**Product**
A reusable glass vacuum filter holder for 25 mm membrane discs, with a 30 ml graduated funnel.

**Who needs it**
Laboratories that filter small water and solvent samples and keep either the filtrate or the particles. They change discs many times a day and need clean parts for each sample.

**Must fit**
- Discs 25 mm across and about 0.15 mm thick; 24 mm discs must also seal.
- An optional 20 mm prefilter disc, laid inside the funnel.
- Flask stoppers with an 11 mm bore, up to 30 mm thick. Filtrate must leave at least 30 mm below the stopper.

**Performance**
- 30 ml at the top mark, within 5%; marks every 2 ml from 10 ml.
- Pouring opening at least 30 mm wide.
- Effective filter area at least 2.5 cm².
- At least 100 ml/min of water through a 0.45 µm disc at full vacuum.
- Withstands a 1 bar pressure difference.

**Handling**
- Opens and closes with one hand, at no more than 50 N, without twisting the funnel on the disc.
- About 10,000 openings in its life.
- A wet disc can be picked up with flat forceps.
- Comes apart for rinsing without tools.

**Size and mass**
- No more than 250 mm high and 110 mm across.
- Under 200 g, because it stands on top of a flask.

**Environment**
- Water and ethanol.
- Steam at 134 °C with the disc fitted; dry heat at 180 °C without it.

**Business**
- 2,000 a year.
- Middle-priced: a lasting tool, but not a luxury. Processes and suppliers are open.

---

**What the vacuum and the disc ask for**

There are two leaks to prevent: past the edge of the disc, and between whatever carries the disc and the vessel below. The disc has almost no strength, so it needs support all over, yet the support must drain. One bar on about 3 cm² is 0.1 N/mm² × 300 mm² = 30 N.

I stack a funnel, a support and a stemmed base, and press them together from outside. A screwed collar would make a good seal, but it needs two hands and tends to drag the funnel round on the disc. A sprung clamp that slides in from the side does neither.

**The funnel sets the height**

The 20 mm prefilter wants a bore just over its own size, so I take 20.4 mm. Its area is 327 mm², and 30 ml stands 92 mm high. A 30 mm bore above a narrow outlet would save about 50 mm of column, but the 2 ml marks would close up from 6.1 to 2.8 mm, and the shoulder would catch particles. The height limit doesn't demand it, so the bore stays straight and flares only above the scale. The mouth is about 34 mm clear inside, and the brim holds about 44 ml.

Both glass pieces are borosilicate 3.3, worked on a glass lathe. At 2,000 a year I see no case for moulds, and the lathe suits round shapes with blended corners. Only the sealing faces are ground. The scale is amber stain, fired on.

The base has a 12 mm stem, which stretches an 11 mm stopper bore by 1 mm. About 68 mm of it is straight, so with a 30 mm stopper the tip reaches 37 mm below. The tip is slanted so that drops leave from one point.

**A support that can be cleaned**

A sintered glass disc fused into the base would carry the membrane well, but its pores hold residue. I choose a loose support instead: a PTFE ring holding a thin slotted screen on a stiff star.

The screen is 0.2 mm stainless 316 with a PTFE coat. It has 105 laser-cut slots, 0.45 mm wide, on circles out to 19.2 mm, which gives 2.9 cm² of drained field. About 164 mm² of that is open. The sheet can't span the drain alone, so it lies on eight spokes, each 1 mm wide and 2 mm deep. The slots are over 3 mm long and run across the spokes, so each one drains beside a spoke however the two parts are turned, though the three next to the hub only just.

Opposite spokes work as a beam over the 16 mm drain. With 3.75 N spread along each spoke, the moment is 3.75 × 4 = 15 N·mm, and 15 / 0.67 mm³ gives 22 MPa. That is low for stainless 316, which yields at about 200 MPa.

The ring is turned from PTFE tube, then milled. Its seat is 25.3 mm across and flat from 21.1 mm outward. A 24 mm disc pushed fully to one side is still pinched over about 0.75 mm. The funnel's ground nose does the pinching, and its flange stays 0.65 mm above the ring so that nothing else bottoms first. Two opposite notches in the rim each leave 0.8 mm of a centred 25 mm disc's edge overhanging, with 0.6 mm below it for forceps. With a single notch, a 24 mm disc pushed away from it would end 0.35 mm short of any overhang.

PTFE grows a lot. The ring's 19.2 mm spigot gains 19.2 × 160 K × 0.00013 = 0.4 mm at 180 °C, and the base's bore is 20 mm. A 19.8 mm spigot would grow to 20.2 mm and jam in the glass.

Below the ring I don't trust PTFE against glass alone at a hand clamp's force. A bought 25 × 3 mm silicone O-ring sits in a 2.5 mm deep groove, squeezed about 16%. I specify 40 Shore A because the clamp must close it before there is any vacuum. I estimate 32 to 39 N for that, still to be tested.

**A clamp worked by one hand**

Two sheet levers turn on a 5 mm pin, 27 mm from the glass's axis. A double torsion spring in 2.1 mm stainless wire drives the handles apart and the forks together. Its two coils give about 32 N·mm per degree together. Wound 40° when clamped, they give 32 × 40 / 27 = 47 N, above my estimate for the O-ring.

The handles meet after another 23.4°, where the spring's moment is 32 × 63.4 = 2,030 N·mm. To stay under 50 N the hand must press at least 41 mm from the pin. I make the handles 48 mm long, gripped at about 44 mm, which gives 29 N at first and 46 N at the stop. At 15° of squeeze the forks have opened 7 mm at the glass.

A fork on a flat flange could sit off centre and load one tine more than the other. I give each glass neck a 45° cone where the fork lands. That is steeper than the angle of friction, so the clamp slides to the middle. The tines are straight, so the depth of push matters little.

The levers are 1.5 mm aluminium 5052-H32, laser cut, bent, drilled in line and anodised. Together they hold about 11 cm³ of metal: 30 g, against 90 g in steel of the same thickness, which would take the holder past 200 g. Counting only the two side walls where the ear begins, a 50 N squeeze gives 50 × 31.6 / 45 mm³ = 35 MPa, well within the alloy's yield of about 190 MPa.

The spring is the hardest-worked piece. Each coil carries 640 N·mm when clamped, and 640 / 0.91 mm³ is 700 MPa. At the stop it is about 1,100 MPa, or 1,340 MPa with the curvature of so tight a coil, against roughly 1,750 MPa of tensile strength. It needs stress relief and presetting.

**Putting it together**

The spring goes into the lower lever and the upper lever over it. They are pressed together in a jig, the pin goes through, and two bought E-clips hold it. The O-ring goes into the ring, then the star, and the screen is pressed in over it on its rim with a flat pusher. The ring goes on the base, then the disc and the funnel, and the clamp slides on squeezed open. For cleaning, the screen and star push out from below.

**Check against the brief**

- 25 and 24 mm discs: both are pinched all round, the smaller by about 0.75 mm at worst; the seal is to be tested.
- 20 mm prefilter: met, 20.4 mm bore.
- Stopper and outlet: met, 37 mm below a 30 mm stopper.
- 30 ml within 5%: met at the nominal bore. A bore 0.5 mm oversize uses up the whole allowance, so tubes need gauging.
- Marks every 2 ml from 10 ml: met, with longer lines at each 10 ml but no figures.
- Pouring opening: met, about 34 mm.
- Filter area: met, 2.9 cm².
- Flow: to be tested; I estimate about 120 ml/min.
- 1 bar: the star is met by calculation; the screen is to be tested, and so is the PTFE ledge, which the spokes' tips press at 30 / (8 × 1.8 × 1) = 2 MPa.
- One hand, 50 N, no twisting: met for the 15° that frees the clamp, 32 × 55 / 44 = 40 N, and still 49 N when gripped 36 mm from the pin. The stop itself takes 46 N at 44 mm, which a spring 10% too stiff would carry past 50 N, so the drawing must limit its rate.
- 10,000 openings: to be tested, on the spring.
- Forceps access: met for 25 mm discs, with at least 0.8 mm of overhang at one notch or the other. A 24 mm disc always has at least 12 - 11.7 = 0.3 mm at one of the two; whether forceps catch so little is to be tested with a wet 24 mm disc.
- Comes apart without tools: met for the clamp, glass and ring, which come off by hand. Whether a fingertip through the 16 mm drain can push out the screen is to be tested; if not, its 0.2 mm press fit must be eased. Pressing the screen back takes a flat pusher, which must still be added to the pieces.
- Size: met, 223 mm high and 96 mm across.
- Mass: met, 167 g.
- Water and ethanol: met by the materials.
- 134 °C steam and 180 °C dry heat: the materials suit. The PTFE lets go of the screen when hot and should grip again on cooling, so the ring must stay face up. To be tested.
- Price: not costed.

Some weak spots remain. The screen is safe only while it lies on the spokes, and its tight skirt may crown it by up to 0.1 mm until the first vacuum settles it. Laser slots are coarser than etched holes would be. Only friction keeps the clamp on the glass. A sideways push of about 2 N at the funnel's rim, along the clamp, unloads one edge of the disc's seal (47 × 11.4 / 2 / 121), so the user should steady the funnel while pouring. That stays open: the forks must also bear on the glass ahead of and behind its axis, or the buyer must be asked whether a steadying hand will do. Bleach would attack the aluminium.

design.py (build123d, millimetres) builds the pieces and their assembly, and ends with product, the parts list, where each made piece names the folder of its shop programs. Its other words: bodies: what moves as one, the first standing still; joins: how the copies of a body hold; joints: a tree, each at 0 in the pose drawn; after: joints that move first; holds_by: the pair that keeps a setting, or hand, or load; loose: taken away before the rest moves; stops: copies that meet at the end of a range; springs: their two ends; order: each copy with the way it comes from, and how far; show: about six seconds of the product at work; stands: false if it is held, hung or bolted down; mounted: what a wall, door or bench holds; comes_out: pulls right out; prop: only held or worked on; carries: the load of its use; yearly: how many are made in a year; spec: the ratings, loads, sizes and flows of such a product.

FILE: design.py
"""Glass vacuum filter holder for 25 mm membranes, 30 ml, with a screen support and a spring clamp."""
from math import cos, degrees, pi, radians, sin, sqrt, tan

from build123d import *


# Membrane: filter disc 25
MEMBRANE_D, MEMBRANE_T = 25, 0.15

# Both glass pieces
FLANGE_D = 39
NECK_BLEND = 1
NECK_H = 1.5  # each fork bears this far over the flange, on a 45 degree neck that centres it and loads both tines alike

# Funnel, from heavy tube 26 x 2.8; z = 0 on the ground face of its nose
TUBE_D, BORE_D = 26, 20.4
FUNNEL_H, FLARE_Z, MOUTH_D, MOUTH_WALL = 121, 103, 40, 2.8
FUNNEL_FORK_Z, FUNNEL_FLANGE_T = 10.5, 6.5
NOSE_D, NOSE_CHAMFER = MEMBRANE_D, 0.25  # it pinches the disc's edge in the ring's seat
LONG_TICK, SHORT_TICK = 7, 4.5
TICK_DEPTH, TICK_R = 0.05, 1.6  # an amber stain, fired into the skin of the uncut glass; drawn as a shallow engraving
TICK_ML = range(10, 31, 2)
SCALE_TURN = -20

# Base; z = 0 at the stem's tip
STEM_D, STEM_BORE = 12, 7.6  # for a stopper with an 11 mm bore
TIP_SLANT, TIP_GLAZE, TIP_TURN = 45, 0.5, 15
BOWL_D, BOWL_WALL, BOWL_Z, BOWL_SLOPE = 25, 2.5, 69, 35
BASE_FORK_Z, BASE_H = 88, 95.5  # its top is ground flat

# Support ring; z = 0 on the base
RING_D, RING_H, RING_CHAMFER = 41, 8, 0.4
SPIGOT_D, SPIGOT_H, DRAIN_D = 19.2, 3, 16  # centres the ring in the base's bore, with room to grow at 180 C
SEAT_D, SEAT_Z, LEAD_IN = MEMBRANE_D + 0.3, 6, 0.5  # filter 25 seat
NOTCH_W, NOTCH_CORNER = 8, 2  # two, opposite, let flat forceps in through the rim wherever a 24 mm disc lies
NOTCH_Y, NOTCH_Z = MEMBRANE_D / 2 - 0.8, SEAT_Z - 0.6  # the disc's edge overhangs its floor
RECESS_D, RAMP_W, RAMP_H = 20.6, 0.25, 0.6  # grips the screen's skirt, and leads it in
POCKET_D, POCKET_DEPTH = 20, 0.4  # centres the underdrain
ORING_BORE, ORING_CORD, ORING_SHORE = 25, 3, 40  # soft, so that the clamp alone squeezes it home
GROOVE_D, GROOVE_W, GROOVE_DEPTH = 25.5, 3.6, 2.5  # O-ring 25 x 3, kept in by 2% of stretch

# Underdrain: a star, open all round its rim; z = 0 on the ring's ledge
UNDERDRAIN_T = 2
SPOKES, SPOKE_L, SPOKE_W, SPOKE_ROOT = 8, POCKET_D / 2 - 0.2, 1, 0.2  # the tips end under the screen's flat, short of its bend

# Screen: a shallow cup, flush with the seat; z = 0 on the ring's ledge
SCREEN_D, SCREEN_T, SCREEN_BEND = RECESS_D + 0.2, 0.2, 0.4  # its whole skirt is pressed into the PTFE
SCREEN_H = UNDERDRAIN_T + SCREEN_T
SKIRT_GAP = 0.4  # over the pocket's edge, so that the screen is pressed home on the spokes alone
SCREEN_FIELD, SLOT_ROWS, ROW_PITCH = 19.2, 12, 0.7  # the slots cross the spokes, and drain beside them however the two are turned
SLOT_W, SLOT_PITCH, SLOT_TIE = 0.45, 4, 0.4

# Levers; the origin lies on the pin, the fork points to +x
SHEET, BEND_R = 1.5, 1.5
HANDLE_L, JAW_L, REACH = 48, 35, 27  # from the pin to the handle's end, the fork's end and the glass's axis
TAPER = 9.5  # each wall, in plan
UPPER_W, EAR_PLAY = 37, 0.8  # at the pin; the slanted ears use up half the play as they turn
LOWER_W = UPPER_W + 2 * (SHEET + EAR_PLAY)
WALL_END_H, WALL_ROOT_H, EAR_R = 6, 9.5, 6
FORK_W, FORK_CORNER = 27.5, 2
FORK_RELIEF = 1.2  # only the tines may bear, so the fork's root stands a little off the tube
PIVOT_D = 5.1  # drilled in line after bending
SHUT, SQUEEZE = -31.7, 23.4  # degrees from parallel until the empty forks meet, and until the handles do

# Pin, and its E-clips DIN 6799 4
PIN_D, PIN_END, PIN_CHAMFER = 5, 1.5, 0.4
CLIP_GROOVE_D, CLIP_D, CLIP_T, CLIP_TURN = 4, 9, 0.7, 65
CLIP_GROOVE_W = CLIP_T + 0.05
CLIP_Y = LOWER_W / 2 + 1.1  # 0.35 clear of the slanted ear
PIN_L = 2 * (CLIP_Y + CLIP_GROOVE_W + PIN_END)

# Double torsion spring, stress-relieved and preset; the origin lies on the pin
WIRE, LEG_ANGLE = 2.1, 21  # the outer legs, joined by a bridge that lies on the lower lever
ARM_ANGLE, ARM_Y = 10, 1.15  # the inner arms, side by side under the upper lever
FOOT_L, FOOT_ANGLE = 4, 15  # each arm bears with a round knee, and its cut end stands clear
COIL_R, COIL_PITCH, COIL_TURNS, WIRE_BEND = 4.6, 2.15, 6, 4.2
COIL_Z = COIL_R - WIRE / 2 - PIN_D / 2 - 0.05  # the short legs lift the coils against the pin
PRELOAD = 40  # degrees of wind-up as fitted
COIL_WRAP = 360 * COIL_TURNS + 180 - LEG_ANGLE - ARM_ANGLE
LEG_Y = ARM_Y + COIL_PITCH * COIL_WRAP / 360

# The stack
RING_Z = BASE_H
MEMBRANE_Z = RING_Z + SEAT_Z
LEDGE_Z = MEMBRANE_Z - SCREEN_H
FUNNEL_Z = MEMBRANE_Z + MEMBRANE_T
FLOOR = (FUNNEL_Z + FUNNEL_FORK_Z - BASE_FORK_Z) / 2  # from the pin to the inside of each lever
PIN_Z = BASE_FORK_Z + FLOOR
BACK = FLOOR + SHEET
LEG_L = (FLOOR + COIL_Z - WIRE / 2 - COIL_R * cos(radians(LEG_ANGLE))) / sin(radians(LEG_ANGLE)) - WIRE_BEND
ARM_L = (FLOOR - COIL_Z - WIRE / 2 - WIRE_BEND + (WIRE_BEND - COIL_R) * cos(radians(ARM_ANGLE))) / sin(radians(ARM_ANGLE))


def outline(corners):
    """A face through corners (x, y); a third number is the corner's radius."""
    with BuildSketch() as sketch:
        Polygon(*[corner[:2] for corner in corners], align=None)
        for x, y, *radius in corners:
            if radius:
                fillet(sketch.vertices().sort_by_distance((x, y))[0], radius[0])
    return sketch.sketch


def neck(tube_d, fork_z, way):
    """From a flange's back up its cone to the tube, as (r, z, radius); way is +1 if the tube lies above."""
    return [(FORK_W / 2 + NECK_H, fork_z - way * NECK_H, 2 * NECK_BLEND), (tube_d / 2, fork_z + way * (FORK_W - tube_d) / 2, NECK_BLEND)]


def funnel_profiles():
    """Outside and bore as (r, z, radius), upward from over the nose's chamfers."""
    back = FUNNEL_FORK_Z - NECK_H
    under = back - FUNNEL_FLANGE_T
    outside = [(NOSE_D / 2, under, NECK_BLEND), (FLANGE_D / 2, under, 1), (FLANGE_D / 2, back, 1), *neck(TUBE_D, FUNNEL_FORK_Z, 1),
               (TUBE_D / 2, FLARE_Z, 8), (MOUTH_D / 2, FUNNEL_H, 1)]
    inside = [(BORE_D / 2, FLARE_Z + 0.5, 10), (MOUTH_D / 2 - MOUTH_WALL, FUNNEL_H, 1.5)]
    return outside, inside


def nose_edge(d, way):
    """A chamfer from the nose's face to its outside (way +1) or its bore."""
    return [(d / 2 - way * NOSE_CHAMFER, 0), (d / 2, NOSE_CHAMFER)]


def make_funnel():
    outside, inside = funnel_profiles()
    with BuildPart() as funnel:
        with BuildSketch(Plane.XZ):
            add(outline(nose_edge(NOSE_D, 1) + outside + (nose_edge(BORE_D, -1) + inside)[::-1]))
        revolve(axis=Axis.Z)
        for ml in TICK_ML:
            arc = degrees(2 * (SHORT_TICK if ml % 10 else LONG_TICK) / TUBE_D)
            with BuildSketch(Plane.YZ.rotated((0, 0, -arc / 2))):
                with Locations((TUBE_D / 2 - TICK_DEPTH + TICK_R, 1000 * ml / (pi * BORE_D**2 / 4))):
                    Circle(TICK_R)
            revolve(axis=Axis.Z, revolution_arc=arc, mode=Mode.SUBTRACT)
    return funnel.part


def base_profiles(tip, top=BASE_H):
    """Outside and bore as (r, z, radius), upward from the stem's end."""
    bowl, slope = BOWL_D / 2, tan(radians(BOWL_SLOPE))
    room, room_z = bowl - BOWL_WALL, BOWL_Z + 1.5
    outside = [(STEM_D / 2, tip), (STEM_D / 2, BOWL_Z, 2.5), (bowl, BOWL_Z + (bowl - STEM_D / 2) * slope, 12),
               *neck(BOWL_D, BASE_FORK_Z, -1)[::-1], (FLANGE_D / 2, BASE_FORK_Z + NECK_H, 1.5), (FLANGE_D / 2, top, 1)]
    inside = [(STEM_BORE / 2, tip), (STEM_BORE / 2, room_z, 4), (room, room_z + (room - STEM_BORE / 2) * slope, 9.5), (room, top, 1)]
    return outside, inside


def make_base():
    tip = -TIP_GLAZE * sqrt(2)  # the flame rounds the point back to z = 0
    outside, inside = base_profiles(tip - 1)
    slant = Plane((0, -STEM_D / 2, tip)).rotated((TIP_SLANT, 0, 0))
    with BuildPart() as base:
        with BuildSketch(Plane.XZ):
            add(outline(outside + inside[::-1]))
        revolve(axis=Axis.Z)
        split(bisect_by=slant, keep=Keep.TOP)
        fillet(base.faces().filter_by(slant).edges(), TIP_GLAZE)
    return base.part


def ring_bore():
    """(r, z) from the ring's top face down to the drain: seat, recess, pocket and ledge."""
    ledge = SEAT_Z - SCREEN_H
    step = ledge + POCKET_DEPTH
    return [(SEAT_D / 2 + LEAD_IN, RING_H), (SEAT_D / 2, RING_H - LEAD_IN), (SEAT_D / 2, SEAT_Z),
            (RECESS_D / 2 + RAMP_W, SEAT_Z), (RECESS_D / 2, SEAT_Z - RAMP_H), (RECESS_D / 2, step),
            (POCKET_D / 2, step), (POCKET_D / 2, ledge), (DRAIN_D / 2, ledge)]


def make_ring():
    with BuildPart() as ring:
        with BuildSketch(Plane.XZ) as section:
            Polygon((DRAIN_D / 2, -SPIGOT_H), (SPIGOT_D / 2, -SPIGOT_H), (SPIGOT_D / 2, 0), (RING_D / 2, 0), (RING_D / 2, RING_H),
                    *ring_bore(), align=None)
            chamfer(section.vertices().group_by(Axis.X)[-1], RING_CHAMFER)
        revolve(axis=Axis.Z)
        with BuildSketch():
            Circle(GROOVE_D / 2 + GROOVE_W)
            Circle(GROOVE_D / 2, mode=Mode.SUBTRACT)
        extrude(amount=GROOVE_DEPTH, mode=Mode.SUBTRACT)
        with BuildSketch(Plane.XY.offset(NOTCH_Z)):
            with PolarLocations(NOTCH_Y, 2, 90):
                RectangleRounded(RING_D, NOTCH_W, NOTCH_CORNER, align=(Align.MIN, Align.CENTER))
        extrude(amount=RING_H, mode=Mode.SUBTRACT)
    return ring.part


def make_underdrain():
    with BuildPart() as underdrain:
        with BuildSketch() as star:
            with PolarLocations(0, SPOKES):
                Rectangle(SPOKE_L, SPOKE_W, align=(Align.MIN, Align.CENTER))
            fillet(star.vertices().sort_by_distance((0, 0))[:SPOKES], SPOKE_ROOT)
        extrude(amount=UNDERDRAIN_T)
    return underdrain.part


def screen_profiles():
    """Inside and outside as (r, z, radius), from the axis to the skirt's edge."""
    def cup(r, top, bend):
        return [(0, top), (r, top, bend), (r, POCKET_DEPTH + SKIRT_GAP)]

    return cup(SCREEN_D / 2 - SCREEN_T, UNDERDRAIN_T, SCREEN_BEND), cup(SCREEN_D / 2, SCREEN_H, SCREEN_BEND + SCREEN_T)


def slot_rows():
    """Each circle of slots: its radius, their number, and the degrees between the centres of a slot's ends."""
    radii = [(SCREEN_FIELD - SLOT_W) / 2 - k * ROW_PITCH for k in range(SLOT_ROWS)]
    counts = [round(2 * pi * r / SLOT_PITCH) for r in radii]
    return [(r, count, 360 / count - degrees((SLOT_W + SLOT_TIE) / r)) for r, count in zip(radii, counts)]


def make_screen():
    inside, outside = screen_profiles()
    with BuildPart() as screen:
        with BuildSketch(Plane.XZ):
            add(outline(inside + outside[::-1]))
        revolve(axis=Axis.Z)
        with BuildSketch():
            for r, count, arc in slot_rows():
                with PolarLocations(0, count):
                    SlotArc(Edge.make_circle(r, start_angle=0, end_angle=arc), SLOT_W)
        extrude(amount=SCREEN_H, mode=Mode.SUBTRACT)
    return screen.part


def wall_corners():
    """A wall's free edge from handle to fork: (along the wall, height over the back, radius)."""
    handle, jaw = -HANDLE_L / cos(radians(TAPER)), JAW_L / cos(radians(TAPER))
    apex = BACK + EAR_R * sqrt(2)  # the ear's flanks stand at 45 degrees
    root = apex - WALL_ROOT_H
    return [(handle, WALL_END_H, 1), (-root, WALL_ROOT_H, 1), (0, apex, EAR_R), (root, WALL_ROOT_H, 1), (jaw, WALL_END_H, 1)]


def wall_plane(width):
    """The outside of the wall toward -y: x along the wall, y up from the back."""
    c, s = cos(radians(TAPER)), sin(radians(TAPER))
    return Plane((0, -width / 2, -BACK), x_dir=(c, -s, 0), z_dir=(-s, -c, 0))


def web_corners(width):
    """Where the bend leaves the flat back, at the handle's end and at the fork's."""
    edge = wall_corners()
    return [wall_plane(width).from_local_coords((u, 0, -BEND_R - SHEET)) for u in (edge[0][0], edge[-1][0])]


def make_lever(width):
    wall, edge, bend = wall_plane(width), wall_corners(), BEND_R + SHEET
    handle, jaw = web_corners(width)
    with BuildPart() as lever:
        with BuildSketch(Plane.XY.offset(-BACK)) as back:
            Polygon((handle.X, 0), (handle.X, handle.Y), (jaw.X, jaw.Y), (jaw.X, 0), align=None)
            with Locations((REACH - FORK_RELIEF + FORK_W / 2, 0)):
                SlotCenterToCenter(FORK_W, FORK_W, mode=Mode.SUBTRACT)
            fillet(back.vertices().sort_by_distance((jaw.X, -FORK_W / 2))[0], FORK_CORNER)
        extrude(amount=SHEET)
        with BuildSketch(Plane(handle + (0, 0, bend), x_dir=-wall.z_dir, z_dir=wall.x_dir)):
            Circle(bend)
            Circle(BEND_R, mode=Mode.SUBTRACT)
            Rectangle(bend, bend, align=Align.MAX, mode=Mode.INTERSECT)
        extrude(amount=(jaw - handle).length)
        with BuildSketch(wall):
            add(outline([(edge[-1][0], bend), *edge[::-1], (edge[0][0], bend)]))
        extrude(amount=-SHEET)
        mirror(about=Plane.XZ)
        with BuildSketch(Plane.XZ):
            Circle(PIVOT_D / 2)
        extrude(amount=width, both=True, mode=Mode.SUBTRACT)
    return lever.part


def make_upper_lever():
    return make_lever(UPPER_W)


def make_lower_lever():
    return make_lever(LOWER_W)


def make_pin():
    with BuildPart() as pin:
        Cylinder(PIN_D / 2, PIN_L)
        chamfer(pin.edges().filter_by(GeomType.CIRCLE), PIN_CHAMFER)
        with BuildSketch(Plane.XY.offset(CLIP_Y), Plane.XY.offset(-CLIP_Y - CLIP_GROOVE_W)):
            Circle(PIN_D)
            Circle(CLIP_GROOVE_D / 2, mode=Mode.SUBTRACT)
        extrude(amount=CLIP_GROOVE_W, mode=Mode.SUBTRACT)
    return pin.part


def make_clip():
    """Open toward +x, with three lugs in the groove."""
    with BuildPart() as clip:
        with BuildSketch():
            Circle(CLIP_D / 2)
            Circle(0.3 * CLIP_D, mode=Mode.SUBTRACT)
            with PolarLocations(CLIP_D / 3, 3, 65, 230, endpoint=True):
                Rectangle(2.4, 1.6)
            Circle(CLIP_GROOVE_D / 2, mode=Mode.SUBTRACT)
            Polygon((0, -1.7), (1.4, -1.7), (4.5, -3.2), (4.5, 3.2), (1.4, 1.7), (0, 1.7), align=None, mode=Mode.SUBTRACT)
        extrude(amount=CLIP_T)
    return clip.part


# The wire runs from a foot over its knee, along the arm, outward through the coil, and down the leg to the bridge
FOOT_WAY = Vector(cos(radians(FOOT_ANGLE)), 0, sin(radians(FOOT_ANGLE)))
ARM_WAY = Vector(cos(radians(ARM_ANGLE)), 0, -sin(radians(ARM_ANGLE)))
LEG_WAY = Vector(-cos(radians(LEG_ANGLE)), 0, -sin(radians(LEG_ANGLE)))
ACROSS = Vector(0, 1, 0)
COIL_START = ARM_WAY.cross(ACROSS) * COIL_R + (0, ARM_Y, COIL_Z)
COIL_END = LEG_WAY.cross(ACROSS) * COIL_R + (0, LEG_Y, COIL_Z)
KNEE_END = COIL_START - ARM_WAY * ARM_L
KNEE_START = KNEE_END + (FOOT_WAY - ARM_WAY).cross(ACROSS) * WIRE_BEND
FOOT_TIP = KNEE_START - FOOT_WAY * FOOT_L
BRIDGE_END = COIL_END + LEG_WAY * (LEG_L + WIRE_BEND) - ACROSS * WIRE_BEND


def make_spring():
    coil_plane = Plane((0, ARM_Y, COIL_Z), x_dir=ARM_WAY.cross(ACROSS), z_dir=ACROSS)
    with BuildPart() as spring:
        with BuildLine():
            Line(FOOT_TIP, KNEE_START)
            TangentArc(KNEE_START, KNEE_END, tangent=FOOT_WAY)
            Line(KNEE_END, COIL_START)
            add(coil_plane * Edge.make_helix(COIL_PITCH, LEG_Y - ARM_Y, COIL_R))
            leg = Line(COIL_END, COIL_END + LEG_WAY * LEG_L)
            TangentArc(leg @ 1, BRIDGE_END, tangent=LEG_WAY)
            Line(BRIDGE_END, (BRIDGE_END.X, 0, BRIDGE_END.Z))
        with BuildSketch(Plane(FOOT_TIP, z_dir=FOOT_WAY)):
            Circle(WIRE / 2)
        sweep()
        mirror(about=Plane.XZ)
    return spring.part


def make_o_ring():
    with BuildPart() as o_ring:
        Torus((GROOVE_D + ORING_CORD) / 2, ORING_CORD / 2)
    return o_ring.part


def make_membrane():
    with BuildPart() as membrane:
        with BuildSketch():
            Circle(MEMBRANE_D / 2)
        extrude(amount=MEMBRANE_T)
    return membrane.part


if __name__ == "__main__":
    pivot = Pos(-REACH, 0, PIN_Z)
    clip = make_clip()
    assembly = Compound(children=[
        Rot(0, 0, TIP_TURN) * make_base(),  # Base-1
        Pos(0, 0, RING_Z) * make_ring(),  # Support ring-1
        Pos(0, 0, RING_Z + GROOVE_DEPTH / 2) * make_o_ring(),  # O-ring-1
        Pos(0, 0, LEDGE_Z) * make_underdrain(),  # Underdrain-1
        Pos(0, 0, LEDGE_Z) * make_screen(),  # Support screen-1
        Pos(0, 0, MEMBRANE_Z) * make_membrane(),  # Membrane-1
        Pos(0, 0, FUNNEL_Z) * Rot(0, 0, SCALE_TURN) * make_funnel(),  # Funnel-1
        pivot * make_lower_lever(),  # Lower lever-1
        pivot * Rot(180, 0, 0) * make_upper_lever(),  # Upper lever-1
        pivot * make_spring(),  # Torsion spring-1
        pivot * Rot(90, 0, 0) * make_pin(),  # Hinge pin-1
        *[pivot * Rot(0, CLIP_TURN, 0) * Rot(side, 0, 0) * Pos(0, 0, CLIP_Y) * clip for side in (90, -90)],  # E-clip
    ])

UP = [0, 0, 1]
PIVOT = Vector(-REACH, 0, PIN_Z)
CLAMP_OFF, FUNNEL_OFF, MEMBRANE_OFF, SUPPORT_OFF, SCREEN_OFF = 35, 50, 35, 15, 10
SQUEEZED = 15  # degrees, to slide the clamp on or off
UNCLAMPED = {"squeeze": SQUEEZED, "clamp": CLAMP_OFF}
OPENED = {**UNCLAMPED, "funnel": FUNNEL_OFF, "membrane": MEMBRANE_OFF}
HANDLE_X = -REACH - HANDLE_L + 4

# For each joint: what the hand grips and where, what is held meanwhile, and what resists
GRIPS = {
    "squeeze": ("Upper lever-1", [HANDLE_X, 0, PIN_Z + BACK], "Lower lever-1", ["Torsion spring-1"]),
    "clamp": ("Lower lever-1", [HANDLE_X, 0, PIN_Z - BACK], "Base-1", [["Lower lever-1", "Base-1"]]),
    "funnel": ("Funnel-1", [0, -TUBE_D / 2, FUNNEL_Z + FUNNEL_H / 2], "Base-1", []),
    "membrane": ("Membrane-1", [0, (MEMBRANE_D / 2 + NOTCH_Y) / 2, FUNNEL_Z], "Base-1", ["adhesion of the wet disc"]),
    "support": ("Support ring-1", [0, -RING_D / 2, PIN_Z], "Base-1", []),
    "screen": ("Support screen-1", [SCREEN_FIELD / 2, 0, MEMBRANE_Z], "Support ring-1", [["Support screen-1", "Support ring-1"]]),
}


def act(name, joint, curve, source="worked"):
    grip, at, hold, by = GRIPS[joint]
    return {"act": name, "joint": joint, "from": curve[0][0], "to": curve[-1][0], "grip": grip, "at": at, "hold": hold, "by": by,
            "curve": curve, "source": source}


product = {
    "name": "Glass vacuum filter holder 25 mm, 30 ml",
    "yearly": 2000,
    "pieces": {
        "Base": {"folder": "base", "material": "borosilicate glass 3.3", "finish": "clear"},
        "Funnel": {"folder": "funnel", "material": "borosilicate glass 3.3", "finish": "clear"},
        "Support ring": {"folder": "ring", "material": "PTFE", "finish": "white plastic"},
        "Underdrain": {"folder": "underdrain", "material": "stainless steel 316", "finish": "stainless steel"},
        # The screen's coat is PTFE, not paint
        "Support screen": {"folder": "screen", "material": "stainless steel 316", "finish": "dark grey paint"},
        "Lower lever": {"folder": "lower_lever", "material": "aluminium 5052-H32", "finish": "#c9b97e anodised aluminium"},
        "Upper lever": {"folder": "upper_lever", "material": "aluminium 5052-H32", "finish": "#c9b97e anodised aluminium"},
        "Torsion spring": {"folder": "spring", "material": "stainless spring steel 301", "finish": "stainless steel"},
        "Hinge pin": {"folder": "pin", "material": "stainless steel 303", "finish": "stainless steel"},
        "E-clip": {"bought": "DIN6799 4", "material": "stainless spring steel 301", "finish": "stainless steel"},
        "O-ring": {"bought": f"ORING {ORING_BORE}x{ORING_CORD} silicone {ORING_SHORE} Shore A", "material": "silicone", "finish": "#b5482f rubber"},
        "Membrane": {"bought": "membrane filter disc 25 mm, 0.45 um", "material": "PSU", "finish": "white plastic", "grams": 0.03, "prop": True},
    },
    "bodies": {
        "base": ["Base-1"],
        "support": ["Support ring-1", "O-ring-1", "Underdrain-1"],
        "screen": ["Support screen-1"],
        "membrane": ["Membrane-1"],
        "funnel": ["Funnel-1"],
        # The pin is free to turn in both levers
        "clamp": ["Lower lever-1", "Hinge pin-1", "E-clip-1", "E-clip-2", "Torsion spring-1"],
        "upper lever": ["Upper lever-1"],
    },
    "joins": [["Underdrain-1", "Support ring-1", "rests"]],
    "joints": [
        # The clamp stays on by the friction of its forks, and is loose only while squeezed
        {"name": "clamp", "type": "slide", "on": "base", "moves": "clamp", "at": PIVOT, "axis": [-1, 0, 0], "range": [0, CLAMP_OFF],
         "loose": True, "after": {"squeeze": SQUEEZED}},
        # On the glass the flanges stop it at 0; it shuts further only when taken off
        {"name": "squeeze", "type": "hinge", "on": "clamp", "moves": "upper lever", "at": PIVOT, "axis": [0, -1, 0], "range": [SHUT, SQUEEZE]},
        {"name": "funnel", "type": "slide", "on": "base", "moves": "funnel", "at": [0, 0, FUNNEL_Z], "axis": UP, "range": [0, FUNNEL_OFF],
         "loose": True, "after": UNCLAMPED},
        {"name": "membrane", "type": "slide", "on": "base", "moves": "membrane", "at": [0, 0, MEMBRANE_Z], "axis": UP, "range": [0, MEMBRANE_OFF],
         "loose": True, "after": {**UNCLAMPED, "funnel": FUNNEL_OFF}},
        {"name": "support", "type": "slide", "on": "base", "moves": "support", "at": [0, 0, RING_Z], "axis": UP, "range": [0, SUPPORT_OFF],
         "loose": True, "after": OPENED},
        # For cleaning, the underdrain is pushed out with the screen
        {"name": "screen", "type": "slide", "on": "support", "moves": "screen", "at": [0, 0, LEDGE_Z], "axis": UP, "range": [0, SCREEN_OFF],
         "comes_out": True, "after": {**OPENED, "support": SUPPORT_OFF}, "holds_by": ["Support screen-1", "Support ring-1"]},
    ],
    "stops": [
        {"joint": "squeeze", "at": SHUT, "between": ["Upper lever-1", "Lower lever-1"]},
        {"joint": "squeeze", "at": SQUEEZE, "between": ["Upper lever-1", "Lower lever-1"]},
    ],
    # One spring, listed once for each of its two coils, which work side by side from the common bridge to a knee
    "springs": [{"copy": "Torsion spring-1", "from": ["clamp", PIVOT + (BRIDGE_END.X, side * BRIDGE_END.Y, BRIDGE_END.Z)],
                 "to": ["upper lever", PIVOT + (KNEE_END.X, side * ARM_Y, KNEE_END.Z)]} for side in (1, -1)],
    "order": [
        {"put": ["Base-1"]},
        {"group": "support", "steps": [
            {"put": ["Support ring-1"]},
            {"put": ["O-ring-1"], "from": [0, 0, -1], "travel": 10},
            {"put": ["Underdrain-1"], "from": UP, "travel": 15},
            {"put": ["Support screen-1"], "from": UP, "travel": 15}]},
        {"put": ["@support"], "from": UP, "travel": 15},
        {"put": ["Membrane-1"], "from": UP, "travel": 15},
        {"put": ["Funnel-1"], "from": UP, "travel": 20},
        {"group": "clamp", "steps": [
            {"put": ["Lower lever-1"]},
            {"put": ["Torsion spring-1"], "from": UP, "travel": 30},
            {"put": ["Upper lever-1"], "from": UP, "travel": 30},
            {"put": ["Hinge pin-1"], "from": [0, -1, 0], "travel": 55},
            {"put": ["E-clip-1", "E-clip-2"], "from": [-cos(radians(CLIP_TURN)), 0, sin(radians(CLIP_TURN))], "travel": 15}]},
        # The clamp is squeezed open while it goes on
        {"put": ["@clamp"], "from": [-1, 0, 0], "travel": CLAMP_OFF},
    ],
    "show": [
        {"move": {"squeeze": SQUEEZED}, "seconds": 0.6},
        {"move": {"clamp": CLAMP_OFF}, "seconds": 0.7},
        {"move": {"funnel": FUNNEL_OFF}, "seconds": 0.8},
        {"move": {"membrane": MEMBRANE_OFF}, "seconds": 0.6},
        {"move": {"support": SUPPORT_OFF, "screen": SCREEN_OFF}, "seconds": 0.5},
        {"move": {"support": 0, "screen": 0}, "seconds": 0.5},
        {"move": {"membrane": 0}, "seconds": 0.6},
        {"move": {"funnel": 0}, "seconds": 0.8},
        {"move": {"clamp": 0}, "seconds": 0.7},
        {"move": {"squeeze": 0}, "seconds": 0.6},
    ],
    "stands": False,
    "mounted": ["Base-1"],  # its stem stands in the stopper of a suction flask
    "carries": [{"on": ["Support screen-1", "Underdrain-1"], "newtons": 30}],  # full vacuum on 3 cm2
    "spec": {
        "size": [96, 53, 223],
        "grams": 167,
        "mates": [["Support ring-1", "filter 25"], ["Membrane-1", "filter disc 25"]],
        "wetted": ["Funnel-1", "Support screen-1", "Underdrain-1", "Support ring-1", "O-ring-1", "Base-1"],
        "meets": ["water", "ethanol", "autoclave"],
        "range_c": [4, 180],
        # The 1 bar is vacuum at the stem, and the narrowest passages are the membrane's pores
        "flows": [{"of": "water", "bar": 1, "in": [0, 0, FUNNEL_Z + FLARE_Z], "out": [0, 0, STEM_D], "bore": SLOT_W}],
        "loads": [{"joint": "squeeze", "newtons": 50}],  # rated squeeze on the handles
        "acts": [
            {"act": "stem into stopper", "mate": "bored stopper, 11 mm", "grip": "Base-1", "at": [0, -STEM_D / 2, BOWL_Z / 2],
             "by": ["rubber stopper on the wet stem"], "curve": [[0, 0], [8, 12], [25, 30]], "source": "estimate"},
            act("spring clamp", "squeeze", [[0, 29], [SQUEEZED, 40]]),
            act("slide the open clamp off", "clamp", [[0, 0.15], [CLAMP_OFF, 0.1]]),
            act("lift the funnel", "funnel", [[0, 0.7], [FUNNEL_OFF, 0.7]]),
            act("thin pick", "membrane", [[0, 0.1], [2, 0.01], [MEMBRANE_OFF, 0.01]], "estimate"),  # with forceps, through a notch
            act("lift the support off", "support", [[0, 0.2], [SUPPORT_OFF, 0.2]]),
            act("press the screen in", "screen", [[SCREEN_OFF, 0], [1, 0], [0.8, 60], [0.5, 15], [0, 20]]),  # on its rim, with a flat pusher
            act("set the support on", "support", [[SUPPORT_OFF, -0.2], [0, -0.2]]),
            act("set the funnel on", "funnel", [[FUNNEL_OFF, -0.7], [0, -0.7]]),
            act("slide the open clamp on", "clamp", [[CLAMP_OFF, 0.1], [0, 0.15]]),
            act("let the clamp close", "squeeze", [[SQUEEZED, -38], [0, -27]]),
        ],
    },
}
